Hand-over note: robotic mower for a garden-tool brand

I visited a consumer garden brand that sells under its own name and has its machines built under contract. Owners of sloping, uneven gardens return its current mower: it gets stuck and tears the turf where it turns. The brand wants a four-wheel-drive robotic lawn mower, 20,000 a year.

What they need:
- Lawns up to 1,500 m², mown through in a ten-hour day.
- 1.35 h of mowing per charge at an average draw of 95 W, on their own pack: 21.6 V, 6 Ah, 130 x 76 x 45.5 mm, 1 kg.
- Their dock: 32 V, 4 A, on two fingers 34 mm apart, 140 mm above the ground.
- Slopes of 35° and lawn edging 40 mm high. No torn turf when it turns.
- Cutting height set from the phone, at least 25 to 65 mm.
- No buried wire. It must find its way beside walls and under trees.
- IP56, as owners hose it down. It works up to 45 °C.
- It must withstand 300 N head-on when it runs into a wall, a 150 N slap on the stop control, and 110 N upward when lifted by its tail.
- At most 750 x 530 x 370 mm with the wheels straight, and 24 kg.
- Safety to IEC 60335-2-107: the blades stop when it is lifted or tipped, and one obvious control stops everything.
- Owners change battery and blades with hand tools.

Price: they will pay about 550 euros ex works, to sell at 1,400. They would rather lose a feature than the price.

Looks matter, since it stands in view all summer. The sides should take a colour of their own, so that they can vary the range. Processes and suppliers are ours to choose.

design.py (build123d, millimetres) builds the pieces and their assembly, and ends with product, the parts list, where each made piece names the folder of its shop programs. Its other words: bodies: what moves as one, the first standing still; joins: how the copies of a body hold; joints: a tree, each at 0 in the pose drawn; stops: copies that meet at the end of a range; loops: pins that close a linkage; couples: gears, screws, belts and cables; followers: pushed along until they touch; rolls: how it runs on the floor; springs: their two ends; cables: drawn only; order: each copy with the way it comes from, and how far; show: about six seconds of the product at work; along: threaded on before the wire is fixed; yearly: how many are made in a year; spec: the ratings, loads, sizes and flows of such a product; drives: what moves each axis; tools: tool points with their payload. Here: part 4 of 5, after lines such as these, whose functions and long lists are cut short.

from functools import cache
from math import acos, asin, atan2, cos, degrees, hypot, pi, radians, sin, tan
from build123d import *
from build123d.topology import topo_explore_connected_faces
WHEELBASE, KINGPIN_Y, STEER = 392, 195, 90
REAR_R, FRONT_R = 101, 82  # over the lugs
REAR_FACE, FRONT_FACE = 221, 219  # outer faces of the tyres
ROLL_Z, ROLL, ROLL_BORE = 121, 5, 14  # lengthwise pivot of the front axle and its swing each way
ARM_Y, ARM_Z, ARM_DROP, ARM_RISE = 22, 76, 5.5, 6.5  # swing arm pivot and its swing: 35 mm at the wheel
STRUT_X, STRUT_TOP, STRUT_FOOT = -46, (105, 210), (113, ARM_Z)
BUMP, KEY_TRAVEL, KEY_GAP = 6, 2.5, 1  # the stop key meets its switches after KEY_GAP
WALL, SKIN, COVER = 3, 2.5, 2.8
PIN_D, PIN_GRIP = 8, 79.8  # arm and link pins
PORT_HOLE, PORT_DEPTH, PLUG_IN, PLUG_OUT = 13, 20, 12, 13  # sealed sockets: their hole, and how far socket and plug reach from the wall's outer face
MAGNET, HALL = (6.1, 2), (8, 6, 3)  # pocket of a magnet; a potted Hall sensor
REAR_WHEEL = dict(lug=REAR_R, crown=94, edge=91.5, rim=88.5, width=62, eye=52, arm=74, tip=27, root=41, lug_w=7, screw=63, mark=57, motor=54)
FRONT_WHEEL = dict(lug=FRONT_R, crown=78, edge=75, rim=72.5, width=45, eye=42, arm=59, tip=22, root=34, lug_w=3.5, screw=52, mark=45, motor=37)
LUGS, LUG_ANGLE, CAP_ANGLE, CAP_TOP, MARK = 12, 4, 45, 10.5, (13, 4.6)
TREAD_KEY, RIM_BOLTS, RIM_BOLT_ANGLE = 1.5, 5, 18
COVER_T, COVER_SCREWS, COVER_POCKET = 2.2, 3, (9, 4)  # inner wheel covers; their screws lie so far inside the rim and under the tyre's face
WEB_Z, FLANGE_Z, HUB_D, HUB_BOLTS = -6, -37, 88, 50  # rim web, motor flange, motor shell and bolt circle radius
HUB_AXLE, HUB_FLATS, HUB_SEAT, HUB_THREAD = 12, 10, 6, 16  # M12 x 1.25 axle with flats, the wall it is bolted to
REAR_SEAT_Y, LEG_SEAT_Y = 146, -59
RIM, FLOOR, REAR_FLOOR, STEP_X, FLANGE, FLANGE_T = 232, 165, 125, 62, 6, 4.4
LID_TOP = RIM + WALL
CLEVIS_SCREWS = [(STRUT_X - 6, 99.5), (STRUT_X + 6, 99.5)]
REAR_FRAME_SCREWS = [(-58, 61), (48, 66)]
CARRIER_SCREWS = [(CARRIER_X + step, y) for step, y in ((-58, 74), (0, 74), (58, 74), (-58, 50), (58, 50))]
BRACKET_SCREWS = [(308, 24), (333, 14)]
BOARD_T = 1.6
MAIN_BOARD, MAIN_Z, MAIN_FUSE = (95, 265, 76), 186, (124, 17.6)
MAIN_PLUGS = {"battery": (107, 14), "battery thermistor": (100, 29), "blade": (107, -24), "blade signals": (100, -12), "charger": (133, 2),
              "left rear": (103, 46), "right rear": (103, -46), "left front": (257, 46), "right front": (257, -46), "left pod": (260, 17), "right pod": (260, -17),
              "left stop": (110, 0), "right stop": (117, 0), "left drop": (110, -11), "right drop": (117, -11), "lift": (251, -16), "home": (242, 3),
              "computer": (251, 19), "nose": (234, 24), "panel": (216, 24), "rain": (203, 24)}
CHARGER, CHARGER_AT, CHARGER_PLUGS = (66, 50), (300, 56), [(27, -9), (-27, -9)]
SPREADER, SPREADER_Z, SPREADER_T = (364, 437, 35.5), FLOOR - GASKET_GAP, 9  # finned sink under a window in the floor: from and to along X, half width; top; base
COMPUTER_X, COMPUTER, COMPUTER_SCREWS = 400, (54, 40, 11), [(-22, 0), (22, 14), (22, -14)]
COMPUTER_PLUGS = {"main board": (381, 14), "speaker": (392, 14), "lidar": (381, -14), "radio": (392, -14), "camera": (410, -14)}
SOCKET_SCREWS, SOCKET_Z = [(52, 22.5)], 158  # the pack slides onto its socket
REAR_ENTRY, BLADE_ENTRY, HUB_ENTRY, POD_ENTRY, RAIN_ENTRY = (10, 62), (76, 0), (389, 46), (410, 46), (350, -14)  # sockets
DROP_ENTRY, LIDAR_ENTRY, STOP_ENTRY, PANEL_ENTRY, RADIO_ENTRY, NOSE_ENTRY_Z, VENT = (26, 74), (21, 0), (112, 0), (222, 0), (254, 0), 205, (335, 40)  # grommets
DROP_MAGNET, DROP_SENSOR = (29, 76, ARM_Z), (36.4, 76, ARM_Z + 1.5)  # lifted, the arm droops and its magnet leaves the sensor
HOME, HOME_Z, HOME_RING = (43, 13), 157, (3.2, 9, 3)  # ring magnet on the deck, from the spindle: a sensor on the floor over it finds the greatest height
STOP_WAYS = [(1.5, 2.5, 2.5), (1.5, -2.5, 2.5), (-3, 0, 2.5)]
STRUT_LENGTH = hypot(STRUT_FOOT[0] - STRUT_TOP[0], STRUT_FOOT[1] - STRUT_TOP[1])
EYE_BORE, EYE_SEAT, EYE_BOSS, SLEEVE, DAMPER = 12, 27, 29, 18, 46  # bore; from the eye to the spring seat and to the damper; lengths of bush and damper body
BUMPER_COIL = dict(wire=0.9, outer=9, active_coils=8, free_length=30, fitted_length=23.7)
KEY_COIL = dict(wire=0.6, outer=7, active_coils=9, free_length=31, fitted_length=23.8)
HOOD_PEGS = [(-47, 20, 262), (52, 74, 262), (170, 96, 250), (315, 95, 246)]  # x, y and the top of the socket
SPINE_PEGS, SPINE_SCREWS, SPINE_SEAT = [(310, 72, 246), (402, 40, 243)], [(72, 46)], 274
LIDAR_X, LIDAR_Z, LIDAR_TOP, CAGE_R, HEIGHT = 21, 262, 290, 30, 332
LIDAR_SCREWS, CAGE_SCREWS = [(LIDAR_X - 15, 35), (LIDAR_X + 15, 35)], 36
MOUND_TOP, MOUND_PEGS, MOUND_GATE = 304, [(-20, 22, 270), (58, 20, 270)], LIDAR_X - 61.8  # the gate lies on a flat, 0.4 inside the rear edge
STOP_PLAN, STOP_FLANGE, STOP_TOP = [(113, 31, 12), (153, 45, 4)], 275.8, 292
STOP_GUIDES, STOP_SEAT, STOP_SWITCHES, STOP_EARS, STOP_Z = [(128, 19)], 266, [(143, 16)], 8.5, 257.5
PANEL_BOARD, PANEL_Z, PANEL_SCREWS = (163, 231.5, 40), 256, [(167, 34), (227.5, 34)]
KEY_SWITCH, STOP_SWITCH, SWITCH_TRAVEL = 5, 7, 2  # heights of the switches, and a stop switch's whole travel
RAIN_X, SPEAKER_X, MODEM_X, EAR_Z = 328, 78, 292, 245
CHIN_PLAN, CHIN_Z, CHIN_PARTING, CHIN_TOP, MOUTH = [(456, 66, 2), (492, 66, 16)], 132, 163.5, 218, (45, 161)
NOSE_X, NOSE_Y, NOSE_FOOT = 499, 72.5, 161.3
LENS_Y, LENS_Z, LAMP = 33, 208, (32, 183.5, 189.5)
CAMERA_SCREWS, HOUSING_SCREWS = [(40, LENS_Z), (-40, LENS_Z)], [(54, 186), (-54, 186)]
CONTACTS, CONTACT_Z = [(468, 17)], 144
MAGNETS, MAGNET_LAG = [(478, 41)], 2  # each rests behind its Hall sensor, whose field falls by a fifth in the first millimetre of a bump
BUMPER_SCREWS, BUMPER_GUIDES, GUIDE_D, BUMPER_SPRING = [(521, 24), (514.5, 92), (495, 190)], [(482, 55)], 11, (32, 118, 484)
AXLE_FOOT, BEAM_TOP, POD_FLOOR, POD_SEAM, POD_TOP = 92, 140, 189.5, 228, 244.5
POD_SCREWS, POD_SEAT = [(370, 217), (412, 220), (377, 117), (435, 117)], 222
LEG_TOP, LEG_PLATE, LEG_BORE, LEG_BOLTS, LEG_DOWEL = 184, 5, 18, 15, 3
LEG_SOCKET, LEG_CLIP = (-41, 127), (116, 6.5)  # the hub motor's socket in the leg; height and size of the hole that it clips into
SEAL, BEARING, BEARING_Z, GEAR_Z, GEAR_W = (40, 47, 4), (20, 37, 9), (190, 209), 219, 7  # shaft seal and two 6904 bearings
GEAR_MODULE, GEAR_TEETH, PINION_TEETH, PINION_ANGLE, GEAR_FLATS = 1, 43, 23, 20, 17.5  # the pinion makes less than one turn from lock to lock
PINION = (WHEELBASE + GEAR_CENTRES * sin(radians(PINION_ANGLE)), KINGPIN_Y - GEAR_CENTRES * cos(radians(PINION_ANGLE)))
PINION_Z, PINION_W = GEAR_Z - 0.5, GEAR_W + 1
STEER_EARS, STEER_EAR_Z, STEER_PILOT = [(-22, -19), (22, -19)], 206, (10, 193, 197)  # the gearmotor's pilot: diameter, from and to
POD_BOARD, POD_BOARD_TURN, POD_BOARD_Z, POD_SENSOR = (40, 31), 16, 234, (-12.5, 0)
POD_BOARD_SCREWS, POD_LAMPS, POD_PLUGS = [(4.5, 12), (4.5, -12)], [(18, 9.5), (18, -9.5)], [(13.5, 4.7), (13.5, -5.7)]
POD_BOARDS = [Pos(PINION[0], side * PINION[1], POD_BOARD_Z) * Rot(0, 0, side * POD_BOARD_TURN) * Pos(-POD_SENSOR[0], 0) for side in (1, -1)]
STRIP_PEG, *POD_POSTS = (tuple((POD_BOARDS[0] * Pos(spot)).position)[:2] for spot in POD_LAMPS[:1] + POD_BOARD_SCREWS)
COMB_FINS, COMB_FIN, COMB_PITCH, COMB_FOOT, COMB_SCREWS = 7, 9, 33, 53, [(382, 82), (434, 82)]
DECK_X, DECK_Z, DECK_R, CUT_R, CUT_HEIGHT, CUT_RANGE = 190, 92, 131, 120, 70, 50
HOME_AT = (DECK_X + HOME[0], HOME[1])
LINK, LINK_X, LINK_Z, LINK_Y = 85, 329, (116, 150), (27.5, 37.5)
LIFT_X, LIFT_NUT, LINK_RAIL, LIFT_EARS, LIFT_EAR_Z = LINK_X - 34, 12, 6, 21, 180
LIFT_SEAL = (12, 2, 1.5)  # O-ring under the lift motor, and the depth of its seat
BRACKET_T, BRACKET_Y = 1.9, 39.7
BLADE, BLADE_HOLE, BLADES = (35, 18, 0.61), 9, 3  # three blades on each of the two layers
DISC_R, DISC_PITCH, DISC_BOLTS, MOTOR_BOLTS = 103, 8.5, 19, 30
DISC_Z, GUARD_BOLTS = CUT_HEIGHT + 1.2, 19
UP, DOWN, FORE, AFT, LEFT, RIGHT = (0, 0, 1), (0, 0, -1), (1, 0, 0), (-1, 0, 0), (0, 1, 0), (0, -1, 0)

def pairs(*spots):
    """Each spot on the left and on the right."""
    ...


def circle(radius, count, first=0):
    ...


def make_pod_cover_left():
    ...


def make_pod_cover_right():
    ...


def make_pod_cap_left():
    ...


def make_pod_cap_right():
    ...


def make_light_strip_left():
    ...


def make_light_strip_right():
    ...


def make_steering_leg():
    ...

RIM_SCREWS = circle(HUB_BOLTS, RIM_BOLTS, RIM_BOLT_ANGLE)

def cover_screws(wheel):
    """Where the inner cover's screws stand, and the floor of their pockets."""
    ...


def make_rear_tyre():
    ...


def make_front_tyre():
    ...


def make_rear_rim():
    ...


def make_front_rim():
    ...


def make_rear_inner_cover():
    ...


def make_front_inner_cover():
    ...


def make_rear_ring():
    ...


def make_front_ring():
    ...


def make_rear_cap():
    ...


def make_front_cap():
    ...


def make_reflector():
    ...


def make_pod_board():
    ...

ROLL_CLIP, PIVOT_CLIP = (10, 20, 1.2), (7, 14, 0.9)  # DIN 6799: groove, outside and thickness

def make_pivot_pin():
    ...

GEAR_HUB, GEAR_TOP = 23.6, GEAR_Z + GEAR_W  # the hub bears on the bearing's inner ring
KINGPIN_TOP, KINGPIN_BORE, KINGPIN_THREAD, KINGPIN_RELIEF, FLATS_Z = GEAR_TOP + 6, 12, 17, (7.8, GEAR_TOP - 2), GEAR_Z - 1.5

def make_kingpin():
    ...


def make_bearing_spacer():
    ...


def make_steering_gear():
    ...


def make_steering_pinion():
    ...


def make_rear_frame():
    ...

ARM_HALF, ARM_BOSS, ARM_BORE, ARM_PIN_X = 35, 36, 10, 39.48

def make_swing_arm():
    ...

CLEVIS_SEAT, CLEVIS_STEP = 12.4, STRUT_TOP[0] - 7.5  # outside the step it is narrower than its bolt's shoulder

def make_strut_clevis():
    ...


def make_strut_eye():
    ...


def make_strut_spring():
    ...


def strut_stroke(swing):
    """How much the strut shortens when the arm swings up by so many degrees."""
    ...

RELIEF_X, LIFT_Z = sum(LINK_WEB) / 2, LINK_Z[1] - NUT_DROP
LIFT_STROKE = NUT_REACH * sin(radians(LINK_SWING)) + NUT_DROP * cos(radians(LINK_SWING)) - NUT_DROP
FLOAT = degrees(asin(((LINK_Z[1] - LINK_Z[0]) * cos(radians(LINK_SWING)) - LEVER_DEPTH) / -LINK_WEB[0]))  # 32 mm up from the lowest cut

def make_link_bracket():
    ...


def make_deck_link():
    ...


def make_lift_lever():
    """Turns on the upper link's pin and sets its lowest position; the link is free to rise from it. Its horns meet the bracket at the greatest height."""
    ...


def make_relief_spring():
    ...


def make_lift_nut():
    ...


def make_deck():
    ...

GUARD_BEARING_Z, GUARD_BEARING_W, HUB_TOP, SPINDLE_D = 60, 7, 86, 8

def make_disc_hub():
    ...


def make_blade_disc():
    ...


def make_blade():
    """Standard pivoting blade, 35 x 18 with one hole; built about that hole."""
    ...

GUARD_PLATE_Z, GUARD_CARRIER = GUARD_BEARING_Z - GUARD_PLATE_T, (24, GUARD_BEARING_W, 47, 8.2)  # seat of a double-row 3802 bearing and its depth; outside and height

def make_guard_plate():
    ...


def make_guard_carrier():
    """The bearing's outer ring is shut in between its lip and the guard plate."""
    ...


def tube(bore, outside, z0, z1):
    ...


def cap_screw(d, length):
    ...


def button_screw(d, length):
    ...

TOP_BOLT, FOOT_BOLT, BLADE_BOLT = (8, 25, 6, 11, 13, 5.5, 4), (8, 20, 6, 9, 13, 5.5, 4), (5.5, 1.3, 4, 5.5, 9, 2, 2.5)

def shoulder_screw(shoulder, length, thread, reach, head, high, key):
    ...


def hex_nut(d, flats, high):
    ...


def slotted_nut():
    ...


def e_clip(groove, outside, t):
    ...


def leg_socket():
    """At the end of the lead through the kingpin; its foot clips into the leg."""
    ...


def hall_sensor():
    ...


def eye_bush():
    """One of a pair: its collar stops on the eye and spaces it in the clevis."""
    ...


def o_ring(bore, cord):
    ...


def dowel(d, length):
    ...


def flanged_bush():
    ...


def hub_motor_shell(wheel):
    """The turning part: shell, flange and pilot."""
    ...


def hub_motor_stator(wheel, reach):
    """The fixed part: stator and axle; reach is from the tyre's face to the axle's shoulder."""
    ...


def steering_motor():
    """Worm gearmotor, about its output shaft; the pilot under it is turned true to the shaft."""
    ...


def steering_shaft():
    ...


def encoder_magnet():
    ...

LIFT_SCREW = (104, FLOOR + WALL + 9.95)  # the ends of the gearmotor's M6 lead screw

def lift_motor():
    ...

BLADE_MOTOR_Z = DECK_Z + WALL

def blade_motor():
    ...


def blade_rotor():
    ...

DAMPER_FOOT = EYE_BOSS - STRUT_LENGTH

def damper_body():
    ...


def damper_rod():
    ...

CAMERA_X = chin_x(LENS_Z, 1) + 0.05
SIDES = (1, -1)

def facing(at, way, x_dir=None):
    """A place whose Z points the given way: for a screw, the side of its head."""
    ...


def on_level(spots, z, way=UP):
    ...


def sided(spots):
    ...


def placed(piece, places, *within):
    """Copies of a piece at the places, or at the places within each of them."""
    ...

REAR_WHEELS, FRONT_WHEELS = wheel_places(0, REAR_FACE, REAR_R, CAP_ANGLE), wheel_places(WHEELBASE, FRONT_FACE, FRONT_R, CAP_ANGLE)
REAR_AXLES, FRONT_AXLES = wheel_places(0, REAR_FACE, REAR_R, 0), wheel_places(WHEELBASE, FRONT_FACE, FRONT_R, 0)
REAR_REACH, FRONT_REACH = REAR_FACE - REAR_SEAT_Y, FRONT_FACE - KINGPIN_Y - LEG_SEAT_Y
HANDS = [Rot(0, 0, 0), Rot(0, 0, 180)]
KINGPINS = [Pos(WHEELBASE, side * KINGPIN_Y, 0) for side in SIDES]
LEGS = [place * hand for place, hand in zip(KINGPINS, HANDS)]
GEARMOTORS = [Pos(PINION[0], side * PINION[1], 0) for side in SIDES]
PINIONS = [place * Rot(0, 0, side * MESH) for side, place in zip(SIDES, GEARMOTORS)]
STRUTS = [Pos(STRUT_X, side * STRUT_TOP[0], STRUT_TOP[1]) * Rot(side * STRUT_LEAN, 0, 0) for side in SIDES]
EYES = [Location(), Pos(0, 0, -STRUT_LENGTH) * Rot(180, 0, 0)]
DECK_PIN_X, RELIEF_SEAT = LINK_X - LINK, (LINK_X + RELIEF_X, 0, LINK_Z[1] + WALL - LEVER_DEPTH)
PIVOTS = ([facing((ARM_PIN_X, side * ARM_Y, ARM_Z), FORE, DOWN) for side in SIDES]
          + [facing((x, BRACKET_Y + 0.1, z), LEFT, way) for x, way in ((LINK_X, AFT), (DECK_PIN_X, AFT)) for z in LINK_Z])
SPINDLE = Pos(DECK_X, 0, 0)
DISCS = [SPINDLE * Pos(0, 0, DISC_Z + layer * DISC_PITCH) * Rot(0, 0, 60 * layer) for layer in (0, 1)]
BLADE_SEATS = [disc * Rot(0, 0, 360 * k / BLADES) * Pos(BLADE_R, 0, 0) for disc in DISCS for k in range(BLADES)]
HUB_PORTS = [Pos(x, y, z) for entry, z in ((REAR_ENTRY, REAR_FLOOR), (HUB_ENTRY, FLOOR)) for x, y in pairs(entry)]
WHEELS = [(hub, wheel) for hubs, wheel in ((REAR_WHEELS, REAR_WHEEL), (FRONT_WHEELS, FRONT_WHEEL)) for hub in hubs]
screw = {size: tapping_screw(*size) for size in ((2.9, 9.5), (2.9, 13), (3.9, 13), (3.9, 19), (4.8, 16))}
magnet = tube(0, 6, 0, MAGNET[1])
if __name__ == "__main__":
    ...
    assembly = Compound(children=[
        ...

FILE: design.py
        *placed(button_screw(4, 10), on_level(pairs(*COMB_SCREWS), AXLE_FOOT - WALL, DOWN)),  # Comb screw
        *placed(tube(*SEAL[:2], -SEAL[2], 0), KINGPINS, Pos(0, 0, POD_FLOOR)),  # Kingpin seal
        *placed(tube(28.7, BEARING[1], 0, BEARING[2]), KINGPINS, *[Pos(0, 0, z) for z in BEARING_Z]),  # Kingpin outer ring
        *placed(tube(BEARING[0], 28.3, 0, BEARING[2]), KINGPINS, *[Pos(0, 0, z) for z in BEARING_Z]),  # Kingpin inner ring
        *placed(make_bearing_spacer(), KINGPINS, Pos(0, 0, BEARING_Z[0] + BEARING[2])),  # Bearing spacer

        *placed(make_kingpin(), LEGS),  # Kingpin
        *placed(dowel(LEG_DOWEL, 10), LEGS, Pos(LEG_BOLTS, 0, LEG_TOP - LEG_PLATE)),  # Leg dowel
        *placed(make_steering_gear(), KINGPINS, Pos(0, 0, GEAR_Z)),  # Steering gear
        *placed(slotted_nut(), KINGPINS, Pos(0, 0, GEAR_TOP)),  # Kingpin nut
        *placed(make_steering_leg(), LEGS),  # Steering leg
        *placed(cap_screw(4, 10), KINGPINS, *on_level(circle(LEG_BOLTS, 4, 45), LEG_TOP - LEG_PLATE, DOWN)),  # Leg screw
        *placed(leg_socket(), LEGS),  # Leg socket
        *placed(steering_motor(), [place * hand for place, hand in zip(GEARMOTORS, HANDS)]),  # Steering motor
        *placed(steering_shaft(), PINIONS),  # Steering shaft
        *placed(make_steering_pinion(), PINIONS, Pos(0, 0, PINION_Z)),  # Steering pinion
        *placed(encoder_magnet(), PINIONS, Pos(0, 0, PINION_Z + PINION_W)),  # Encoder magnet
        *placed(cap_screw(4, 10), [place * hand for place, hand in zip(GEARMOTORS, HANDS)], *on_level(STEER_EARS, STEER_EAR_Z + 2)),  # Steering motor screw
        make_pod_cover_left(),  # Pod cover left-1
        make_pod_cover_right(),  # Pod cover right-1
        make_pod_cap_left(),  # Pod cap left-1
        make_pod_cap_right(),  # Pod cap right-1
        make_light_strip_left(),  # Light strip left-1
        make_light_strip_right(),  # Light strip right-1
        *placed(make_pod_board(), POD_BOARDS),  # Pod board
        *placed(cap_screw(3, 8), on_level(sided(POD_POSTS), POD_BOARD_Z + BOARD_T)),  # Pod board screw
        *placed(screw[2.9, 13], on_level(sided(POD_SCREWS), POD_SEAT - SKIN, DOWN)),  # Pod screw
        # Rear suspension
        make_rear_frame(),  # Rear frame-1
        *placed(screw[4.8, 16], on_level(pairs(*REAR_FRAME_SCREWS), REAR_FLOOR - WALL, DOWN)),  # Rear frame screw
        *placed(make_swing_arm(), HANDS),  # Swing arm
        *placed(flanged_bush(), [facing((end * ARM_HALF, side * ARM_Y, ARM_Z), (end, 0, 0)) for side in SIDES for end in (1, -1)]),  # Arm bush
        *placed(magnet, [facing((x, y, z), AFT) for x, y, z in pairs(DROP_MAGNET)]),  # Drop magnet
        *placed(hall_sensor(), [facing((x, y, z), AFT, UP) for x, y, z in pairs(DROP_SENSOR)]),  # Drop sensor
        *placed(make_pivot_pin(), PIVOTS),  # Pivot pin
        *placed(e_clip(*PIVOT_CLIP), PIVOTS, Pos(0, 0, -PIN_GRIP - PIVOT_CLIP[2] - 0.025)),  # Pivot clip
        *placed(make_strut_clevis(), [Pos(STRUT_X, 0, 0)], *HANDS),  # Strut clevis
        *placed(tube(4.3, 9, 0, 0.8), on_level(sided(CLEVIS_SCREWS), RIM)),  # Clevis washer
        *placed(cap_screw(4, 12), on_level(sided(CLEVIS_SCREWS), RIM + 0.8)),  # Clevis screw
        *placed(make_strut_eye(), STRUTS, *EYES),  # Strut eye
        *placed(eye_bush(), STRUTS, *[eye * Rot(0, turn, 0) for eye in EYES for turn in (90, -90)]),  # Eye bush
        *placed(damper_body(), STRUTS),  # Damper body
        *placed(damper_rod(), STRUTS),  # Damper rod
        *placed(make_strut_spring(), STRUTS, Pos(0, 0, EYE_SEAT - STRUT_LENGTH)),  # Strut spring
        *placed(shoulder_screw(*TOP_BOLT), [facing((STRUT_X - CLEVIS_SEAT, side * STRUT_TOP[0], STRUT_TOP[1]), AFT) for side in SIDES]),  # Strut top bolt
        *placed(hex_nut(6, 10, 7), [facing((STRUT_X - CLEVIS_SEAT + TOP_BOLT[1], side * STRUT_TOP[0], STRUT_TOP[1]), FORE) for side in SIDES]),  # Strut nut
        *placed(shoulder_screw(*FOOT_BOLT), [facing((-ARM_BOSS - FOOT_BOLT[1], side * STRUT_FOOT[0], STRUT_FOOT[1]), AFT) for side in SIDES]),  # Strut foot bolt
        # Wheels
        *placed(hub_motor_stator(REAR_WHEEL, REAR_REACH), REAR_AXLES),  # Rear motor stator
        *placed(hub_motor_stator(FRONT_WHEEL, FRONT_REACH), FRONT_AXLES),  # Front motor stator
        *placed(hub_motor_shell(REAR_WHEEL), REAR_WHEELS),  # Rear motor shell
        *placed(hub_motor_shell(FRONT_WHEEL), FRONT_WHEELS),  # Front motor shell
        *placed(hex_nut(HUB_AXLE, 18, 14.4), [axle * facing((0, 0, -reach - HUB_SEAT), DOWN, FORE) for axles, reach in ((REAR_AXLES, REAR_REACH), (FRONT_AXLES, FRONT_REACH)) for axle in axles]),  # Axle nut
        *placed(make_rear_rim(), REAR_WHEELS),  # Rear rim
        *placed(make_front_rim(), FRONT_WHEELS),  # Front rim
        *placed(make_rear_tyre(), REAR_WHEELS, Rot(0, 0, LUG_ANGLE)),  # Rear tyre
        *placed(make_front_tyre(), FRONT_WHEELS, Rot(0, 0, LUG_ANGLE)),  # Front tyre
        *placed(make_rear_ring(), REAR_WHEELS),  # Rear ring
        *placed(make_front_ring(), FRONT_WHEELS),  # Front ring
        *placed(make_rear_cap(), REAR_WHEELS),  # Rear cap
        *placed(make_front_cap(), FRONT_WHEELS),  # Front cap
        *placed(make_rear_inner_cover(), REAR_WHEELS),  # Rear inner cover
        *placed(make_front_inner_cover(), FRONT_WHEELS),  # Front inner cover
        *placed(screw[2.9, 9.5], [hub * place for hub, wheel in WHEELS for place in on_level(*cover_screws(wheel), DOWN)]),  # Inner cover screw
        *placed(screw[4.8, 16], REAR_WHEELS + FRONT_WHEELS, *on_level(RIM_SCREWS, FLANGE_Z - 3, DOWN)),  # Rim screw
        *placed(screw[2.9, 9.5], [hub * Pos(end * wheel["screw"], 0, 0) for hub, wheel in WHEELS for end in (1, -1)], facing((0, 0, WEB_Z), DOWN)),  # Cap screw
        *placed(make_reflector(), [hub * Pos(end * wheel["mark"], 0, CAP_TOP - 0.6) for hub, wheel in WHEELS for end in (1, -1)]),  # Reflector
        # Deck and lift
        make_link_bracket(),  # Link bracket-1
        *placed(screw[4.8, 16], on_level(pairs(*BRACKET_SCREWS), FLOOR - BRACKET_T, DOWN)),  # Bracket screw
        *placed(make_deck_link(), [Pos(LINK_X, 0, z) * Rot(turn, 0, 0) for z, turn in zip(LINK_Z, (180, 0))]),  # Deck link
        Pos(LINK_X, 0, LINK_Z[1]) * make_lift_lever(),  # Lift lever-1
        Pos(*RELIEF_SEAT) * make_relief_spring(),  # Relief spring-1
        facing((LIFT_X, 0, LIFT_Z), LEFT, FORE) * make_lift_nut(),  # Lift nut-1
        Pos(LIFT_X, 0, 0) * lift_motor(),  # Lift motor-1
        Pos(LIFT_X, 0, 0) * tube(0, 6, *LIFT_SCREW),  # Lift screw-1
        facing((LIFT_X, 0, LIFT_Z - LIFT_STROKE - LIFT_NUT / 2), DOWN) * hex_nut(6, 10, 7),  # Lift stop-1
        Pos(LIFT_X, 0, FLOOR + WALL - LIFT_SEAL[2] / 2) * o_ring(*LIFT_SEAL[:2]),  # Lift seal-1
        *placed(screw[3.9, 13], on_level(pairs((LIFT_X, LIFT_EARS)), LIFT_EAR_Z + 2)),  # Lift motor screw
        SPINDLE * make_deck(),  # Deck-1
        Pos(*HOME_AT, HOME_Z) * tube(*HOME_RING[:2], 0, HOME_RING[2]),  # Home magnet-1
        Pos(*HOME_AT, HOME_Z + HOME_RING[2]) * screw[2.9, 9.5],  # Magnet screw-1
        Pos(*HOME_AT, FLOOR + WALL) * hall_sensor(),  # Home sensor-1
        SPINDLE * blade_motor(),  # Blade motor-1
        SPINDLE * blade_rotor(),  # Blade rotor-1
        *placed(button_screw(4, 10), [SPINDLE], *on_level(circle(MOTOR_BOLTS, 4, 45), DECK_Z, DOWN)),  # Blade motor screw
        SPINDLE * make_disc_hub(),  # Disc hub-1
        *placed(make_blade_disc(), DISCS),  # Blade disc
        *placed(button_screw(4, 8), [disc * place for disc, z, way in zip(DISCS, (0, WALL), (DOWN, UP)) for place in on_level(circle(DISC_BOLTS, BLADES), z, way)]),  # Disc screw
        *placed(tube(4, 5, -6, 0), BLADE_SEATS, Rot(180, 0, 0)),  # Blade insert
        *placed(make_blade(), BLADE_SEATS, Pos(0, 0, CUT_HEIGHT - DISC_Z)),  # Blade
        *placed(shoulder_screw(*BLADE_BOLT), BLADE_SEATS, facing((0, 0, -BLADE_BOLT[1]), DOWN)),  # Blade screw
        SPINDLE * Pos(0, 0, GUARD_BEARING_Z) * tube(15, 17.9, 0, GUARD_BEARING_W),  # Guard inner ring-1
        SPINDLE * Pos(0, 0, GUARD_BEARING_Z) * tube(18.2, 24, 0, GUARD_BEARING_W),  # Guard outer ring-1
        SPINDLE * Pos(0, 0, GUARD_BEARING_Z) * make_guard_carrier(),  # Guard carrier-1
        SPINDLE * Pos(0, 0, GUARD_PLATE_Z) * make_guard_plate(),  # Guard plate-1
        *placed(button_screw(3, 8), [SPINDLE], *on_level(circle(GUARD_BOLTS, 3), GUARD_PLATE_Z, DOWN)),  # Guard plate screw
        SPINDLE * Pos(0, 0, GUARD_BEARING_Z - 1) * tube(4.3, 17, 0, 1),  # Spindle washer-1
        SPINDLE * facing((0, 0, GUARD_BEARING_Z - 1), DOWN) * button_screw(4, 10),  # Spindle screw-1
    ])


# ---------------------------------------------------------------- The product
def each(name, count=1, lot=1):
    """The names of one lot of copies: lot 1 is the left side's, lot 2 the right side's."""
    return [f"{name}-{(lot - 1) * count + k + 1}" for k in range(count)]


def numbered(k, *names):
    return [f"{name}-{k}" for name in names]


def put(copies, way=UP, travel=120):
    return {"put": [copies] if isinstance(copies, str) else copies, "from": list(way), "travel": travel}


def group(name, first, *steps):
    return {"group": name, "steps": [{"put": [first] if isinstance(first, str) else first}, *steps]}


def male(d, pitch, start, end):
    return {"male": True, "d": d, "pitch": pitch, "from": [0, 0, start], "to": [0, 0, end]}


def tapped(d, pitch, spots, start, end):
    return [{"male": False, "d": d, "pitch": pitch, "from": [x, y, start], "to": [x, y, end]} for x, y in spots]


def unit(name, grams, finish="black plastic", material="aluminium 6061-T6", **more):
    return {"bought": name, "grams": grams, "finish": finish, "material": material, **more}


def bolt(name, grams, sizes, pitch):
    _, length, thread, reach, *_ = sizes
    return unit(name, grams, "blackened steel", "stainless steel 304", threads=[male(thread, pitch, -length, -length - reach)])


def hinge(name, on, moves, at, axis, limits=None, **more):
    return {"name": name, "type": "hinge", "on": on, "moves": moves, "at": list(at), "axis": list(axis), **({"range": list(limits)} if limits else {}), **more}


def slide(name, on, moves, at, axis, limits, **more):
    return hinge(name, on, moves, at, axis, limits, **more) | {"type": "slide"}


BLACK, DARK, GREY, SILVER, RED = "#1c1c1d plastic", "#2e2f31 plastic", "#77787a plastic", "#a4a6a8 paint", "#c0282a plastic"
MADE = [
    ("ASA", DARK, ["Spine cover", "Tail shoulder", "Flank left", "Flank right", "Rear hatch", "Bumper top", "Bumper tray", "Pod cover left", "Pod cover right", "Pod cap left", "Pod cap right"]),
    ("ASA", GREY, ["Upper cover", "Lidar collar", "Rear ring", "Front ring"]),
    ("ASA", SILVER, ["Side panel left", "Side panel right"]),
    ("ASA", BLACK, ["Rear cap", "Front cap", "Rear inner cover", "Front inner cover"]),
    ("ASA", RED, ["Stop key"]),
    ("PC", BLACK, ["Console", "Nose housing", "Camera bezel", "Display window"]),
    ("PC", "#f4f6f8 plastic", ["Light strip left", "Light strip right"]),
    ("PC", RED, ["Reflector"]),
    ("PC-ABS", BLACK, ["Lid"]),
    ("PP", DARK, ["Side guard left", "Side guard right"]),
    ("PP-GF30", BLACK, ["Tub", "Comb", "Deck", "Rear rim", "Front rim"]),
    ("PA6-GF30", BLACK, ["Nose frame", "Rear frame", "Deck link", "Lift lever", "Blade disc"]),
    ("acetal (POM)", BLACK, ["Roll bush"]),
    ("TPU", "black rubber", ["Rear tyre", "Front tyre"]),
    ("silicone", "black rubber", ["Keypad"]),
    ("foam", "black rubber", ["Lid seal", "Hatch gasket", "Panel gasket", "Spreader gasket"]),
    ("aluminium A380", "#2e2f31 paint", ["Front axle", "Steering leg", "Swing arm", "Strut clevis", "Strut eye"]),
    ("aluminium A380", "#8a8b8d paint", ["Lidar cage"]),
    ("aluminium 6061-T6", "aluminium", ["Disc hub", "Guard carrier"]),
    ("aluminium 6063-T6", "black anodised aluminium", ["Heat spreader"]),
    ("aluminium 5052-H32", "aluminium", ["Guard plate"]),
    ("structural steel S355", "zinc steel", ["Bumper beam"]),
    ("galvanised steel DX51D", "zinc steel", ["Battery strap", "Link bracket"]),
    ("steel DC01", "#1c1c1d paint", ["Side carrier"]),
    ("cold-heading steel C10C", "zinc steel", ["Roll pin", "Pivot pin"]),
    ("stainless steel 303", "blackened steel", ["Kingpin"]),
    ("stainless steel 303", "stainless steel", ["Bearing spacer"]),
    ("brass C360", "brass", ["Lift nut"]),
    ("phosphor bronze", "nickel", ["Charging contact"]),
    ("sintered steel", "steel", ["Steering gear", "Steering pinion"]),
    ("stainless steel 420", "stainless steel", ["Blade"]),
    ("spring steel", "#e0b400 paint", ["Strut spring"]),
    ("stainless steel 304", "stainless steel", ["Bumper spring", "Key spring", "Relief spring"]),
    ("FR4", "green plastic", ["Main board", "Charger board", "Panel board", "Pod board"]),
]
STANDARD = {
    "TAPPING 2.9x9.5": ["Board screw", "Strap screw", "Module screw", "Panel board screw", "Switch screw", "Cap screw", "Inner cover screw", "Contact screw", "Magnet screw"],
    "TAPPING 2.9x13": ["Pod screw"],
    "TAPPING 3.9x13": ["Lid screw", "Lidar screw", "Console screw", "Spine screw", "Side screw", "Housing screw", "Bumper screw",
                       "Hatch screw", "Panel screw", "Lift motor screw", "Socket screw"],
    "TAPPING 3.9x19": ["Spreader screw"],
    "TAPPING 4.8x16": ["Carrier screw", "Nose screw", "Rear frame screw", "Rim screw", "Bracket screw", "Tail screw", "Guide screw"],
    "ISO4762 M3x8": ["Pod board screw", "Cage screw"], "ISO4762 M3x10": ["Camera screw"], "ISO4762 M3x16": ["Computer screw"],
    "ISO4762 M4x10": ["Leg screw", "Steering motor screw"], "ISO4762 M4x12": ["Clevis screw"],
    "ISO7380 M3x8": ["Guard plate screw"], "ISO7380 M4x8": ["Disc screw"], "ISO7380 M4x10": ["Blade motor screw", "Spindle screw", "Comb screw"], "ISO7380 M4x14": ["Lid bolt"],
    "ISO7089 M4": ["Clevis washer"], "ISO10511 M4": ["Lid nut"], "ISO2338 3x10": ["Leg dowel"],
    "ISO10511 M12x1.25": ["Axle nut"], "ISO7040 M6": ["Strut nut", "Lift stop"], "INSERT M4x6": ["Blade insert"], "MAGNET 6x2": ["Bumper magnet", "Drop magnet"],
    "DIN6799 10": ["Roll clip"], "DIN6799 7": ["Pivot clip"], "ORING 12x2": ["Lift seal"], "ORING 4x1.5": ["Console seal"],
}
REAR_MOTOR = "hub motor, brushless 21.6 V 45 W, planetary 15:1, Hall sensors and thermistor, IP67"
FRONT_MOTOR = "hub motor, brushless 21.6 V 35 W, planetary 12:1, Hall sensors and thermistor, IP67"
STEERING_MOTOR = "DC motor 24 V 12 W with worm gearbox 190:1, 28 rpm, IP65"
LIFT_MOTOR = "DC motor 24 V 4 W with gearbox, 130 rpm, shaft seal, M6 lead screw and Hall encoder"
BLADE_MOTOR = "brushless motor 21.6 V 120 W, 2500 rpm, with driver and short-circuit brake, two ball bearings and shaft seal, IP67"
STOP_UNIT = "push switch with ears and lead, IP67, 12 V 50 mA, normally closed, forced open after 0.5 of its 2 mm"
HUB_POLES = "3 poles of 8 A and 6 for signals"
DAMPER_UNIT = "oil damper 18 x 76 with end stops and M6 studs with thread lock"
UNITS = {
    "Rear motor stator": unit(REAR_MOTOR, 720, threads=[male(HUB_AXLE, 1.25, -REAR_REACH, -REAR_REACH - HUB_SEAT - HUB_THREAD)]),
    "Rear motor shell": unit(REAR_MOTOR, 480),
    "Front motor stator": unit(FRONT_MOTOR, 560, threads=[male(HUB_AXLE, 1.25, -FRONT_REACH, -FRONT_REACH - HUB_SEAT - HUB_THREAD)]),
    "Front motor shell": unit(FRONT_MOTOR, 380),
    "Steering motor": unit(STEERING_MOTOR, 160, "zinc steel"),
    "Steering shaft": unit(STEERING_MOTOR, 4.5, "steel", "steel C45"),
    "Lift motor": unit(LIFT_MOTOR, 100, "zinc steel"),
    "Lift screw": unit(LIFT_MOTOR, 15, "stainless steel", "stainless steel 304", threads=[male(6, 1, FLOOR, LIFT_SCREW[0])]),
    "Blade motor": unit(BLADE_MOTOR, 520, threads=tapped(4, 0.7, circle(MOTOR_BOLTS, 4, 45), BLADE_MOTOR_Z, BLADE_MOTOR_Z + 9)),
    "Blade rotor": unit(BLADE_MOTOR, 330, "steel", "steel C45", threads=tapped(4, 0.7, [(0, 0)], GUARD_BEARING_Z + 0.5, GUARD_BEARING_Z + 12.5)),
    "Damper body": unit(DAMPER_UNIT, 45, threads=[male(6, 1, -EYE_BOSS, 9 - EYE_BOSS)]),
    "Damper rod": unit(DAMPER_UNIT, 22, "chrome", "stainless steel 304", threads=[male(6, 1, DAMPER_FOOT, DAMPER_FOOT - 9)]),
    "Battery": unit("lithium-ion battery pack 21.6 V 6 Ah, 40 A peak, 6S2P in a hard case, with protection board and thermistor", 1000, material="ABS"),
    "Lidar": unit("360 degree lidar 12 V 6.5 W, IP67", 265, "#16222e plastic", threads=tapped(3, 0.5, circle(CAGE_SCREWS, 4, 45), LIDAR_TOP, LIDAR_TOP - 8)),
    "Stereo camera": unit("stereo camera module 5 V 2 W, IP67", 95, "#6a6d72 plastic",
                          threads=[{"male": False, "d": 3, "pitch": 0.5, "from": [CAMERA_X, y, z], "to": [CAMERA_X + 9, y, z]} for y, z in CAMERA_SCREWS]),
    "Fill light": unit("LED light bar 12 V 2 W, IP67", 12, "#8d9094 plastic", "PC"),
    "Vision computer": unit("vision computer module 12 V 10 W, cooled through its aluminium base", 45),
    "Radio module": unit("4G, Wi-Fi and satellite receiver module 5 V 2 W, potted, IP67", 45, material="ABS"),
    "Speaker": unit("speaker 30 mm, 8 ohm 1 W, IP67", 14, material="ABS"),
    "Rain sensor": unit("rain sensor 3.3 V with two stainless studs", 5, material="ABS"),
    "Stop switch": unit(STOP_UNIT, 0.6, material="PA6-GF30"),
    "Switch plunger": unit(STOP_UNIT, 0.05, material="PA6-GF30"),
    **dict.fromkeys(("Bumper switch", "Drop sensor", "Home sensor"), unit("linear Hall sensor 3.3 V, 80 mT, potted, with lead, IP67", 0.3, material="ABS")),
    "Home magnet": unit("ring magnet 9 x 3.2 x 3, NdFeB, nickel plated", 1.3, "nickel", "sintered steel"),
    "Encoder magnet": unit("encoder magnet 10 x 4.5 with D-bore, plastic-bonded NdFeB, magnetised across its flat", 1.6, material="sintered steel"),
    **{name: unit(f"membrane grommet for a hole of {hole}, IP67, pierced for {count}", grams, "black rubber", "rubber EPDM") for name, hole, count, grams in (
        ("Grommet", 11, "a 5 mm cable", 1), ("Lead grommet", 11, "a 3 mm cable", 1), ("Panel grommet", 11, "a 4 mm cable", 1), ("Stop grommet", 11, "3 cables", 1), ("Nose grommet", 18, "6 cables", 2))},
    **{f"{name} {half}": unit(f"overmoulded {kind}, keyed, IP67, {poles}, with lead", grams, "black rubber", "TPU")
       for name, poles in (("Hub", HUB_POLES), ("Pod", "3 poles of 2 A"), ("Blade", "2 poles of 15 A and 4 for signals"), ("Rain", "2 poles for signals"))
       for half, kind, grams in (("socket", "snap-in socket for a hole of 13", 4), ("plug", "plug", 3))},
    "Leg socket": unit(f"overmoulded cable socket with clip, keyed, IP67, {HUB_POLES}, with lead", 6, "black rubber", "TPU"),
    "Stud clip": unit("barbed oblong clip for a 4 mm stud in a 5.6 x 8 mm slot, removable, 15 N", 0.4, "stainless steel", "stainless spring steel 301"),
    "Battery socket": unit("blind-mate battery socket, two poles of 40 A and two thermistor contacts", 14, material="PA6-GF30 V0"),
    "Vent": unit("push-in membrane vent 11 mm, IP67", 1, "black rubber", "rubber EPDM"),
    **{f"{name} {ring_} ring": unit(f"sealed ball bearing {size}", grams, "steel", "bearing steel 100Cr6")
       for name, size, grams in (("Kingpin", "6904-2RS, 20 x 37 x 9", 18), ("Guard", "3802-2RS, double row, 15 x 24 x 7", 4.5)) for ring_ in ("inner", "outer")},
    "Kingpin seal": unit("shaft seal 40 x 47 x 4", 4, "black rubber", "rubber NBR"),
    "Kingpin nut": unit("slotted nut KM3, M17 x 1, with thread lock", 13, "zinc steel", "steel C45", threads=tapped(KINGPIN_THREAD, 1, [(0, 0)], 0, 5)),
    "Arm bush": unit("flanged polymer bush 8 x 10 x 10", 1, material="acetal (POM)"),
    "Eye bush": unit("polymer collar bush 8 x 12, collar 15 x 5.6", 1.2, material="acetal (POM)"),
    "Strut top bolt": bolt("shoulder screw ISO 7379 8 x 25, M6", 17, TOP_BOLT, 1),
    "Strut foot bolt": bolt("shoulder screw 8 x 20, M6 x 9, with thread lock", 15, FOOT_BOLT, 1),
    "Blade screw": bolt("mower blade shoulder screw M4, with thread lock", 2, BLADE_BOLT, 0.7),
    "Spindle washer": unit("washer 4.3 x 17 x 1", 2, "stainless steel", "stainless steel 304"),
}
pieces = {name: {"folder": name.lower().replace(" ", "_"), "material": material, "finish": finish} for material, finish, names in MADE for name in names}
pieces |= {name: {"bought": size} for size, names in STANDARD.items() for name in names} | UNITS

LOWER_LINK, UPPER_LINK = each("Deck link", 2)
TUB_PORTS = [*each("Hub socket", len(HUB_PORTS)), *each("Pod socket", 2), "Blade socket-1", *each("Lead grommet", 2)]
LID_GROMMETS = ["Grommet-1", "Lead grommet-3", "Panel grommet-1", "Stop grommet-1", "Vent-1"]
CLIPPED = [cover for cover, pegs in (("Upper cover-1", HOOD_PEGS), ("Spine cover-1", SPINE_PEGS), ("Lidar collar-1", MOUND_PEGS)) for _ in pairs(*pegs)]
STUD_CLIPS = each("Stud clip", len(CLIPPED))
DECK_PINS = ["Pivot pin-5", "Pivot pin-6"]
bodies = {
    "chassis": ["Tub-1"],
    "axle": ["Front axle-1", "Comb-1", *each("Comb screw", 4), *each("Roll bush", 2)],
    "bumper": ["Bumper top-1", "Bumper tray-1", *each("Bumper screw", 6), *each("Bumper magnet", 2)],
    "stop key": ["Stop key-1"],
    "lift nut": ["Lift nut-1"], "lift lever": numbered(1, "Lift lever") + numbered(4, "Pivot pin", "Pivot clip"), "lift screw": ["Lift screw-1", "Lift stop-1"], "upper link": [UPPER_LINK], "lower link": [LOWER_LINK],
    "deck": ["Deck-1", "Home magnet-1", "Magnet screw-1", "Blade motor-1", *each("Blade motor screw", 4), *DECK_PINS, *each("Pivot clip", 2, 3)],
    "disc": [*numbered(1, "Blade rotor", "Disc hub", "Guard inner ring", "Spindle washer", "Spindle screw"),
             *each("Blade disc", 2), *each("Disc screw", 6), *each("Blade insert", 6), *each("Blade screw", 6)],
    "guard": [*numbered(1, "Guard plate", "Guard carrier", "Guard outer ring"), *each("Guard plate screw", 3)],
    **{f"blade {k}": [f"Blade-{k}"] for k in range(1, 2 * BLADES + 1)},
}
joints = [
    hinge("axle roll", "chassis", "axle", (WHEELBASE, 0, ROLL_Z), FORE, (-ROLL, ROLL), holds_by="load"),  # one wheel follows a dip in the lawn
    slide("bumper", "chassis", "bumper", (BUMPER_GUIDES[0][0], 0, CHIN_Z), FORE, (-BUMP, 0)),
    slide("stop key", "chassis", "stop key", (STOP_GUIDES[0][0], 0, STOP_FLANGE), UP, (-KEY_TRAVEL, 0)),
    slide("lift", "chassis", "lift nut", (LIFT_X, 0, LIFT_Z), UP, (-LIFT_STROKE, 0)),
    hinge("lift screw", "chassis", "lift screw", (LIFT_X, 0, FLOOR), UP),
    hinge("lift lever", "chassis", "lift lever", (LINK_X, 0, LINK_Z[1]), RIGHT),
    hinge("deck float", "lift lever", "upper link", (LINK_X, 0, LINK_Z[1]), RIGHT, (-FLOAT, 0), after={"lift": -LIFT_STROKE}),
    hinge("deck", "upper link", "deck", (DECK_PIN_X, 0, LINK_Z[1]), RIGHT),
    hinge("lower link", "chassis", "lower link", (LINK_X, 0, LINK_Z[0]), RIGHT),
    hinge("disc", "deck", "disc", (DECK_X, 0, DISC_Z), UP),
    hinge("guard", "disc", "guard", (DECK_X, 0, GUARD_BEARING_Z), UP),
    *[hinge(f"blade {k + 1}", "disc", f"blade {k + 1}", seat.position, UP) for k, seat in enumerate(BLADE_SEATS)],
]
joins = [
    *[[name, "Tub-1", "snap"] for name in TUB_PORTS + ["Nose grommet-1"]], *[[name, "Lid-1", "snap"] for name in LID_GROMMETS + ["Rain socket-1"]],
    *[[*numbered(k + 1, f"{name} plug", f"{name} socket"), "snap"] for name, count in (("Hub", len(HUB_PORTS)), ("Pod", 2), ("Blade", 1), ("Rain", 1)) for k in range(count)],
    *[[clip, "Lid-1", "press"] for clip in STUD_CLIPS], *[[clip, cover, "clamp"] for clip, cover in zip(STUD_CLIPS, CLIPPED)],
    ["Rain sensor-1", "Spine cover-1", "glue"], ["Display window-1", "Console-1", "glue"], ["Hatch gasket-1", "Rear hatch-1", "glue"],
    ["Camera bezel-1", "Nose housing-1", "glue"], ["Fill light-1", "Camera bezel-1", "glue"],
    ["Panel gasket-1", "Lid-1", "glue"], ["Spreader gasket-1", "Heat spreader-1", "glue"], ["Home sensor-1", "Tub-1", "press"],
    *[[name, "Rear frame-1", "glue"] for name in each("Drop sensor", 2)],
    *[[name, "Nose frame-1", "glue"] for name in each("Bumper switch", 2)],
    *[[name, "Bumper top-1", "glue"] for name in each("Bumper magnet", 2)],
    *[[name, "Front axle-1", "press"] for name in each("Roll bush", 2) + each("Kingpin seal", 2) + each("Kingpin outer ring", 4)],
    ["Roll clip-1", "Roll pin-1", "snap"], *[[*numbered(k, "Pivot clip", "Pivot pin"), "snap"] for k in range(1, len(PIVOTS) + 1)],
    *[[f"Blade insert-{k + 1}", f"Blade disc-{k // BLADES + 1}", "press"] for k in range(2 * BLADES)],  # knurled, and set with heat
]

stops = [
    *[{"joint": "axle roll", "at": end, "between": ["Front axle-1", "Nose frame-1"]} for end in (-ROLL, ROLL)],
    *[{"joint": "bumper", "at": end, "between": ["Bumper top-1", "Bumper beam-1"]} for end in (-BUMP, 0)],
    {"joint": "stop key", "at": 0, "between": ["Stop key-1", "Console-1"]}, {"joint": "stop key", "at": -KEY_TRAVEL, "between": ["Stop key-1", "Lid-1"]},
    {"joint": "lift", "at": 0, "between": ["Lift lever-1", "Link bracket-1"]}, {"joint": "lift", "at": -LIFT_STROKE, "between": ["Lift nut-1", "Lift stop-1"]},
    {"joint": "deck float", "at": 0, "between": [UPPER_LINK, "Lift lever-1"]}, {"joint": "deck float", "at": -FLOAT, "between": [LOWER_LINK, "Lift lever-1"]},
]
loops = [
    {"between": ["lower link", "deck"], "at": [DECK_PIN_X, 0, LINK_Z[0]], "axis": list(RIGHT)},
    {"between": ["lift lever", "lift nut"], "type": "slot", "at": [LIFT_X, 0, LIFT_Z], "axis": list(RIGHT), "along": list(FORE)},
]
couples = [{"follows": "lift screw", "drive": "lift", "ratio": -360, "between": ["Lift screw-1", "Lift nut-1"]}]
drives = [
    {"joint": "lift", "by": ["Lift motor-1", "Lift screw-1"], "rated": 100, "peak": 200, "speed": 2.2},
    {"joint": "disc", "by": ["Blade motor-1", "Blade rotor-1"], "rated": 0.45, "peak": 1.1, "speed": 15000},
]
springs = [{"copy": "Relief spring-1", "from": ["lift lever", list(RELIEF_SEAT)], "to": ["upper link", [RELIEF_SEAT[0], 0, LINK_Z[1] + WALL]]}]
wheel_steps, pod_steps, arm_steps, strut_steps, side_steps, wheels, followers = [], [], [], [], [], [], []

for k, side, hand in ((1, 1, "left"), (2, -1, "right")):
    out, inward = (0, side, 0), (0, -side, 0)
    cover, top, strip, flank, panel, guard = numbered(1, *(f"{name} {hand}" for name in ("Pod cover", "Pod cap", "Light strip", "Flank", "Side panel", "Side guard")))
    kingpin, gear, pinion, motor, shaft, arm, damper, plunger = numbered(k, "Kingpin", "Steering gear", "Steering pinion", "Steering motor", "Steering shaft", "Swing arm", "Damper body", "Damper rod")
    inner, outer, eyes = (each(name, 2, k) for name in ("Kingpin inner ring", "Kingpin outer ring", "Strut eye"))
    bushes, leg_plug = each("Eye bush", 4, k), f"Hub plug-{len(HUB_PORTS) + k}"
    strut_top, strut_foot = ((STRUT_X, side * y, z) for y, z in (STRUT_TOP, STRUT_FOOT))
    along = (Vector(strut_top) - Vector(strut_foot)).normalized()

    bodies["axle"] += [cover, top, strip, motor, *outer, *numbered(k, "Kingpin seal", "Pod board"), *each("Steering motor screw", 2, k), *each("Pod board screw", 2, k), *each("Pod screw", 4, k)]
    bodies |= {
        f"{hand} leg": [kingpin, gear, *inner, *numbered(k, "Bearing spacer", "Kingpin nut", "Steering leg", "Leg dowel", "Leg socket", "Front motor stator"),
                        leg_plug, f"Axle nut-{k + 2}", *each("Leg screw", 4, k)],
        f"{hand} pinion": [pinion, shaft, f"Encoder magnet-{k}"],
        f"{hand} arm": [arm, *each("Arm bush", 2, k), *numbered(k, "Rear motor stator", "Axle nut", "Strut foot bolt", "Drop magnet")],
        f"{hand} strut": [damper, eyes[0], *bushes[:2]],
        f"{hand} rod": [plunger, eyes[1], *bushes[2:]],
        f"{hand} stop switch": [f"Switch plunger-{k}"],
    }
    swing = sorted((-side * ARM_DROP, side * ARM_RISE))
    joints += [
        hinge(f"{hand} steering", "axle", f"{hand} leg", (WHEELBASE, side * KINGPIN_Y, LEG_TOP), UP, (-STEER, STEER)),
        hinge(f"{hand} pinion", "axle", f"{hand} pinion", (PINION[0], side * PINION[1], GEAR_Z), UP),
        hinge(f"{hand} arm", "chassis", f"{hand} arm", (0, side * ARM_Y, ARM_Z), FORE, swing, holds_by="load"),  # it droops over a dip, and when the mower is picked up
        hinge(f"{hand} strut", "chassis", f"{hand} strut", strut_top, FORE),
        slide(f"{hand} damper", f"{hand} strut", f"{hand} rod", strut_foot, along, (strut_stroke(-ARM_DROP), strut_stroke(ARM_RISE))),
        slide(f"{hand} stop switch", "chassis", f"{hand} stop switch", (STOP_SWITCHES[0][0], side * STOP_SWITCHES[0][1], STOP_Z + STOP_SWITCH), UP, (-SWITCH_TRAVEL, 0)),
    ]
    followers.append({"joint": f"{hand} stop switch", "between": [f"Switch plunger-{k}", "Stop key-1"], "toward": 1})
    stops += [{"joint": f"{hand} arm", "at": end, "between": [plunger, damper]} for end in swing]
    loops.append({"between": [f"{hand} rod", f"{hand} arm"], "at": list(strut_foot), "axis": list(FORE)})
    couples.append({"follows": f"{hand} pinion", "drive": f"{hand} steering", "ratio": -GEAR_TEETH / PINION_TEETH, "between": [pinion, gear]})
    drives.append({"joint": f"{hand} steering", "by": [motor, shaft], "rated": 3.3, "peak": 7, "speed": 90})
    joins += [[top, cover, "glue"], [strip, cover, "glue"], [pinion, shaft, "glue"], [f"Encoder magnet-{k}", shaft, "glue"], [f"Drop magnet-{k}", arm, "glue"],
              [f"Leg dowel-{k}", kingpin, "press"], [*numbered(k, "Leg socket", "Steering leg"), "snap"], [leg_plug, f"Leg socket-{k}", "snap"],
              *[[bush, arm, "press"] for bush in each("Arm bush", 2, k)], *[[bush, eyes[n // 2], "press"] for n, bush in enumerate(bushes)]]
    spring_y, spring_z, spring_x = BUMPER_SPRING
    key_x, key_y = STOP_GUIDES[0]
    springs += [
        {"copy": f"Strut spring-{k}", "from": [f"{hand} strut", list(Vector(strut_top) - along * EYE_SEAT)], "to": [f"{hand} rod", list(Vector(strut_foot) + along * EYE_SEAT)]},
        {"copy": f"Bumper spring-{k}", "from": ["chassis", [spring_x - 0.1 - BUMPER_COIL["fitted_length"], side * spring_y, spring_z]], "to": ["bumper", [spring_x - 0.1, side * spring_y, spring_z]]},
        {"copy": f"Key spring-{k}", "from": ["chassis", [key_x, side * key_y, STOP_SEAT]], "to": ["stop key", [key_x, side * key_y, STOP_SEAT + KEY_COIL["fitted_length"]]]},
    ]

    for end, lot, carrier, centre, rated, speed in (("Rear", k, "arm", (0, side * REAR_FACE, REAR_R), 5.5, 345), ("Front", k + 2, "leg", (WHEELBASE, side * FRONT_FACE, FRONT_R), 4, 425)):
        wheel = f"{hand} {end.lower()} wheel"
        stator, shell, rim_, tyre_, trim, cap_, back = numbered(k, *(f"{end} {name}" for name in ("motor stator", "motor shell", "rim", "tyre", "ring", "cap", "inner cover")))
        marks, cap_screws, rim_screws, back_screws = (each(name, count, lot) for name, count in (("Reflector", 2), ("Cap screw", 2), ("Rim screw", RIM_BOLTS), ("Inner cover screw", COVER_SCREWS)))
        bodies[wheel] = [shell, rim_, tyre_, trim, cap_, back, *marks, *cap_screws, *rim_screws, *back_screws]
        joints.append(hinge(wheel, f"{hand} {carrier}", wheel, centre, LEFT))
        drives.append({"joint": wheel, "by": [stator, shell], "rated": rated, "peak": 2 * rated, "speed": speed})
        joins += [[tyre_, rim_, "overmould"], *[[mark, cap_, "glue"] for mark in marks]]
        wheels.append([wheel, tyre_])
        wheel_steps += [group(wheel, rim_, {"put": [tyre_], "in_place": "poured"},  # injected over the rim
                              put(trim, out), put(cap_, out), put(cap_screws, inward), put(marks, out), put([stator, shell], inward), put(rim_screws, inward),
                              put(back, inward), put(back_screws, inward)),
                        put(f"@{wheel}", out), {"put": [f"Axle nut-{lot}"], "path": [[0, -side * (HUB_THREAD + 0.5), 0], *([[58, 0, 0]] if end == "Rear" else []), [0, 0, -130]]}]
    wheel_steps += [{"put": [f"Hub plug-{k}"], "path": [[0, 0, -16], [0, side * 40, 0], [50, 0, 0], [0, 0, -130]]}, {"put": [leg_plug], "path": [[0, 0, -16], [60, 0, 0], [0, 0, -140]]}]

    pod_steps += [
        put([outer[0], inner[0]], DOWN), put(f"Kingpin seal-{k}", DOWN), group(f"{hand} kingpin", kingpin, put(f"Leg dowel-{k}", DOWN)), put(f"@{hand} kingpin", DOWN),
        put(f"Bearing spacer-{k}"), put([outer[1], inner[1]]),
        group(f"{hand} gearmotor", [motor, shaft], put(pinion), put(f"Encoder magnet-{k}")), put(f"@{hand} gearmotor"), put(each("Steering motor screw", 2, k)),
        put(gear), put(f"Kingpin nut-{k}"), put(f"Steering leg-{k}", DOWN), put(each("Leg screw", 4, k), DOWN), put(f"Leg socket-{k}", out),
        put(f"Pod board-{k}"), put(each("Pod board screw", 2, k)),
        group(f"{hand} pod", cover, put(strip), put(top)), put(f"@{hand} pod"), put(each("Pod screw", 4, k), DOWN),
    ]
    arm_steps += [group(f"{hand} arm", arm, put(f"Arm bush-{2 * k - 1}", FORE), put(f"Arm bush-{2 * k}", AFT), put(f"Drop magnet-{k}", FORE)),
                  put(f"@{hand} arm"), put(f"Pivot pin-{k}", FORE), put(f"Pivot clip-{k}"), put(f"Drop sensor-{k}")]
    strut_steps += [
        put(f"Strut clevis-{k}", out), put(each("Clevis washer", 2, k)), put(each("Clevis screw", 2, k)),
        group(f"{hand} strut", eyes[0], put([damper, plunger], -along), put(f"Strut spring-{k}", -along), put(eyes[1], -along), put(bushes[::2], FORE), put(bushes[1::2], AFT)),
        put(f"@{hand} strut", out), put(f"Strut top bolt-{k}", AFT), put(f"Strut nut-{k}", FORE, 20), put(f"Strut foot bolt-{k}", AFT),
    ]
    side_steps += [
        group(f"{hand} side", flank, put(panel, out), put(each("Panel screw", 2, k), inward), put(f"Side carrier-{k}", inward), put(guard, out), put(each("Side screw", 6, k), inward)),
        put(f"@{hand} side", (0.45, side, 0), 250), put(each("Carrier screw", len(CARRIER_SCREWS), k), DOWN),
    ]

# Supply and wiring
#   +BATT   21.6 V 30 A, 40 A peak, from the battery through its socket, a 30 A fuse and a shunt, by which the controller holds the sum to 25 A.
#           The dock's 32 V 4 A reach it through the contacts and the charger board, at a constant 3.5 A and then at 25.1 V; under 27.6 V a switch leaves the contacts dead.
#           The controller lets it charge from 0 to 45 C, and ends the charge at 0.3 A
#   +DRIVE  +BATT through the 30 A stop relay, and read back; dropped, the relay puts a brake resistor across it:
#           four hub motors, 2.8 A rated and 5.6 A peak each (an MCT8316Z each; phases, Hall sensors and thermistor in one cable);
#             without +DRIVE, or parked, a relay at each shorts its phases, so that the mower can't roll away,
#           blade motor, 10 A peak, 10 A fuse (its own driver, whose brake is fed from +12V and is on unless the controller frees it; one cable, two plugs on the board),
#           lift motor, 0.3 A limit (DRV8871; encoder in its cable, and a Hall sensor for the greatest height),
#           two steering motors, 1.4 A peak and a 2 A fuse each (DRV8871 on each pod board, beside the angle sensor; one pod cable each)
#   +LOGIC  +BATT through a 3 A fuse and the power switch, which a key turns on and the controller holds. It feeds the converters, and the dock that for 5 V too:
#   +12V    3 A: vision computer, and through it lidar, camera, radio module and speaker; relay coils; blade brake; fill light
#   +5V     3 A: Hall sensors of the hub motors
#   +3V3    0.8 A from +5V: controller, inertial and frost sensors, panel board, rain sensor, the Hall sensors of bumper, wheel drop and cutting height; each pod board makes its own
#   Stop    each of the two normally closed switches has a cable of its own. If one opens or loses a wire, a latch drops the relay until the controller arms it anew;
#           a second transistor in the coil is the controller's, which opens it when the body tilts past 45 degrees, or when a rear wheel hangs
#           at the end of its droop (lifted) although the slope that the inertial sensor reads would keep its strut loaded
# All that is fitted after the lid has shut plugs into a sealed socket from outside; the other leads are threaded and plugged in before
def cable(d, *runs):
    """Runs of (body, corners); each corner is rounded with a radius of three diameters."""
    corners = [(body, Vector(p)) for body, points in runs for p in points]
    legs = [(b - a).normalized() for (_, a), (_, b) in zip(corners, corners[1:])]
    through = [(*corners[0], legs[0])]
    for (body, p), before, after in zip(corners[1:], legs, legs[1:]):
        half = radians(before.get_angle(after)) / 2
        reach, crest = 3 * d * tan(half), p + (after - before).normalized() * 3 * d * (1 / cos(half) - 1)
        ends = [(body, p - before * reach, before), (body, p + after * reach, after)] if reach > 1.5 else []
        through += ends[:1] + [(body, crest, (before + after).normalized())] + ends[1:]
    return {"d": d, "finish": "black rubber", "through": [[body, list(p), list(way)] for body, p, way in through + [(*corners[-1], legs[-1])]]}


def plugged(spot, level, high=8):
    """Down from a level into a socket on the main or the charger board."""
    x, y = MAIN_PLUGS.get(spot, spot)
    return [(x, y, level), (x, y, MAIN_Z + BOARD_T + high)]


def from_nose(y, z, lane):
    """Up behind the camera, through the nose entry and over the computer."""
    return [(465.5, y, z), (430, y, z), (418, lane, 190), (335, lane, 190)]


def past_lift(lane, side):
    return [(LIFT_X, side * (lane + 12), 196), (264, side * (lane + 3), 209), *plugged("nose", 209)]


def to_computer(name, level):
    return [(*COMPUTER_PLUGS[name], level), (*COMPUTER_PLUGS[name], SPREADER_Z + COMPUTER[2])]


def upright(spot, *levels, step=(0, 0)):
    return [(spot[0] + step[0], spot[1] + step[1], z) for z in levels]


CHARGER_IN, CHARGER_OUT = ((CHARGER_AT[0] + x, CHARGER_AT[1] + y) for x, y in CHARGER_PLUGS)
INSIDE, OUTSIDE = FLOOR + PLUG_IN, FLOOR - PLUG_OUT  # the contacts of the sockets in the floor, and where the leads leave their plugs
cables = [cable(d, ("chassis", corners)) for d, corners in (
    (4, plugged(CHARGER_OUT, 219, 10)[::-1] + plugged("charger", 219, 10)),
    *[(4, upright((SOCKET_SCREWS[0][0], 3 + y), SOCKET_Z + 2, 224) + upright(MAIN_PLUGS["battery"], 224, MAIN_Z + 13, step=(0, y))) for y in (3.6, -3.6)],
    (2.5, upright((SOCKET_SCREWS[0][0], 14), SOCKET_Z + 2, 208) + plugged("battery thermistor", 208)),
    (6, upright(BLADE_ENTRY, INSIDE, 218) + plugged("blade", 218, 11)),
    (3, [(LIFT_X - 12.2, 0, 212), (268, 0, 212), *plugged("lift", 212)]),
    (2.5, [(*HOME_AT, FLOOR + WALL + HALL[2]), (*HOME_AT, 181), *upright((274, 8), 181, 205), *plugged("home", 205)]),
    (4, to_computer("main board", 204)[::-1] + [(303, 19, 215), *plugged("computer", 215)]),
    (5, [*upright(LIDAR_ENTRY, LIDAR_Z, 213), (70, -32, 224), (325, -32, 224), (360, -30, 208), *to_computer("lidar", 204)]),
    (4, [(CAMERA_X + 8, 0, LENS_Z), (428, 0, LENS_Z), *to_computer("camera", LENS_Z)]),
    (4, upright(PANEL_ENTRY, PANEL_Z - 8, 211) + plugged("panel", 211)),
    (2.5, [(RAIN_X + 5.9, -4, 256), *upright(RAIN_ENTRY, 256, LID_TOP + PLUG_OUT)]),
    (2.5, [*upright(RAIN_ENTRY, LID_TOP - PLUG_IN, 203), (315, -16, 214), (270, -12, 219), *plugged("rain", 220)]),
    (3, [(MODEM_X - 18, -8, 244), *upright(RADIO_ENTRY, 246, 223), (290, -23, 223), (335, -24, 224), (362, -23, 222), *to_computer("radio", 216)]),
    (2.5, [(SPEAKER_X + 15, 0, 243), *upright(STOP_ENTRY, 245, 223, step=STOP_WAYS[2]), (112, -20, 223), (150, -16, 225), (215, -12, 225), (270, 18, 224), (320, 22, 221), *to_computer("speaker", 212)]),
    (2.5, [(NOSE_X - 9, 0, 185), (465.5, 0, 185), *from_nose(0, 200.5, 1), *past_lift(3, 1)]),
)]
cables.append(cable(6, ("deck", [(DECK_X - 38, 0, 135), (128, 0, 135), (112, -55, 120)]), ("chassis", [(BLADE_ENTRY[0], -45, 118), *upright(BLADE_ENTRY, 118, OUTSIDE)])))
for side, hand, board_, stop_way in zip(SIDES, ("left", "right"), POD_BOARDS, STOP_WAYS):
    def own(*points):
        return [(x, side * y, z) for x, y, z in points]

    harness, lead = (tuple((board_ * Pos(spot)).position)[:2] for spot in POD_PLUGS)
    leg_port, pod_plugs = (WHEELBASE, KINGPIN_Y + LEG_SOCKET[0]), POD_BOARD_Z - 6
    cables += [
        cable(5, (f"{hand} arm", own((0, REAR_SEAT_Y - HUB_SEAT - HUB_THREAD, REAR_R), (0, 110, REAR_R))), ("chassis", own(*upright(REAR_ENTRY, 94, REAR_FLOOR - PLUG_OUT)))),
        cable(5, ("chassis", own(*upright(REAR_ENTRY, REAR_FLOOR + PLUG_IN, 165), (36, 56, 200), (70, 45, 215)) + plugged(f"{hand} rear", 215, 10))),
        cable(5, (f"{hand} leg", own(*upright(leg_port, FRONT_R + 9.5, 98, step=(0, 10)), *upright(leg_port, 107.6, LEG_SOCKET[1] - PLUG_OUT)))),
        cable(5, (f"{hand} leg", own(*upright(leg_port, LEG_SOCKET[1] + PLUG_IN, 169), (WHEELBASE, KINGPIN_Y, 169))),
              ("axle", own((WHEELBASE, KINGPIN_Y, 238.5), (378, 168, 238.5), *[(HUB_ENTRY[0], y, z) for y, z in ((125, 238), (96.5, 210), (95, 114), (HUB_ENTRY[1], 114))])),
              ("chassis", own((*HUB_ENTRY, OUTSIDE)))),
        cable(5, ("chassis", own(*upright(HUB_ENTRY, INSIDE, 215), (345, 50, 215), (305, 64, 215)) + plugged(f"{hand} front", 215, 10))),
        cable(4, ("axle", upright(harness, pod_plugs, 200) + own((436, 146, 200), (421, 124, 200), (421, 95.5, 200), (421, 95, 114), (*POD_ENTRY, 114))), ("chassis", own((*POD_ENTRY, OUTSIDE)))),
        cable(4, ("chassis", own(*upright(POD_ENTRY, INSIDE, 199), (392, 30, 199), (330, 26, 199), (305, 26, 198), (283, 25, 209)) + plugged(f"{hand} pod", 209))),
        cable(2.5, ("axle", upright(lead, pod_plugs, 205) + own((435, 150, 205), (431, 132, 206), (422, 125, 208.5), (PINION[0] + 11, 125, 208.5)))),
        cable(2, ("chassis", own((*CONTACTS[0], CONTACT_Z + 3), (*CONTACTS[0], 170), (465.5, 3.5, 190), *from_nose(3.5, 202, 4))
                  + [(317, 14 + 3 * side, 196), (316 + 2 * side, 38, 210), *plugged(CHARGER_IN, 210, 10)])),
        cable(2.5, ("chassis", own((MAGNETS[0][0] + MAGNET_LAG - HALL[0] / 2, MAGNETS[0][1], 137), (465.5, MAGNETS[0][1], 137), (465.5, MAGNETS[0][1], 160), (465.5, 4.5, 192), *from_nose(4.5, 205, 7))
                    + past_lift(7, side))),
        cable(3, ("chassis", own(*upright(DROP_SENSOR, DROP_SENSOR[2] + HALL[0] / 2, 95, step=(-2, 0)), *upright(DROP_ENTRY, 110, 180), (62, 62, 204))
                  + [(68, side * 25, 200 + 4 * side), (88, -13 + 4 * side, 206 + 2 * side), *plugged(f"{hand} drop", 207)])),
        cable(2.5, ("chassis", own(*upright(STOP_SWITCHES[0], STOP_Z, 245)) + upright(STOP_ENTRY, 245, 220, step=stop_way) + plugged(f"{hand} stop", 204))),
    ]

order = [
    {"put": ["Tub-1"]}, put(TUB_PORTS + ["Home sensor-1"]), put("Nose grommet-1", FORE), put("Battery socket-1"), put(each("Socket screw", 2)),
    group("computer", "Heat spreader-1", put(["Spreader gasket-1", "Vision computer-1"]), put(each("Computer screw", 3))), put("@computer", DOWN), put(each("Spreader screw", 4), DOWN),
    group("nose", "Nose frame-1", put(each("Charging contact", 2) + each("Bumper switch", 2)), put(each("Contact screw", 2)), put("Stereo camera-1", FORE), put(each("Camera screw", 2), AFT),
          group("face", "Nose housing-1", put("Camera bezel-1", FORE), put("Fill light-1", AFT)), put("@face", FORE), put(each("Housing screw", 2), AFT)),
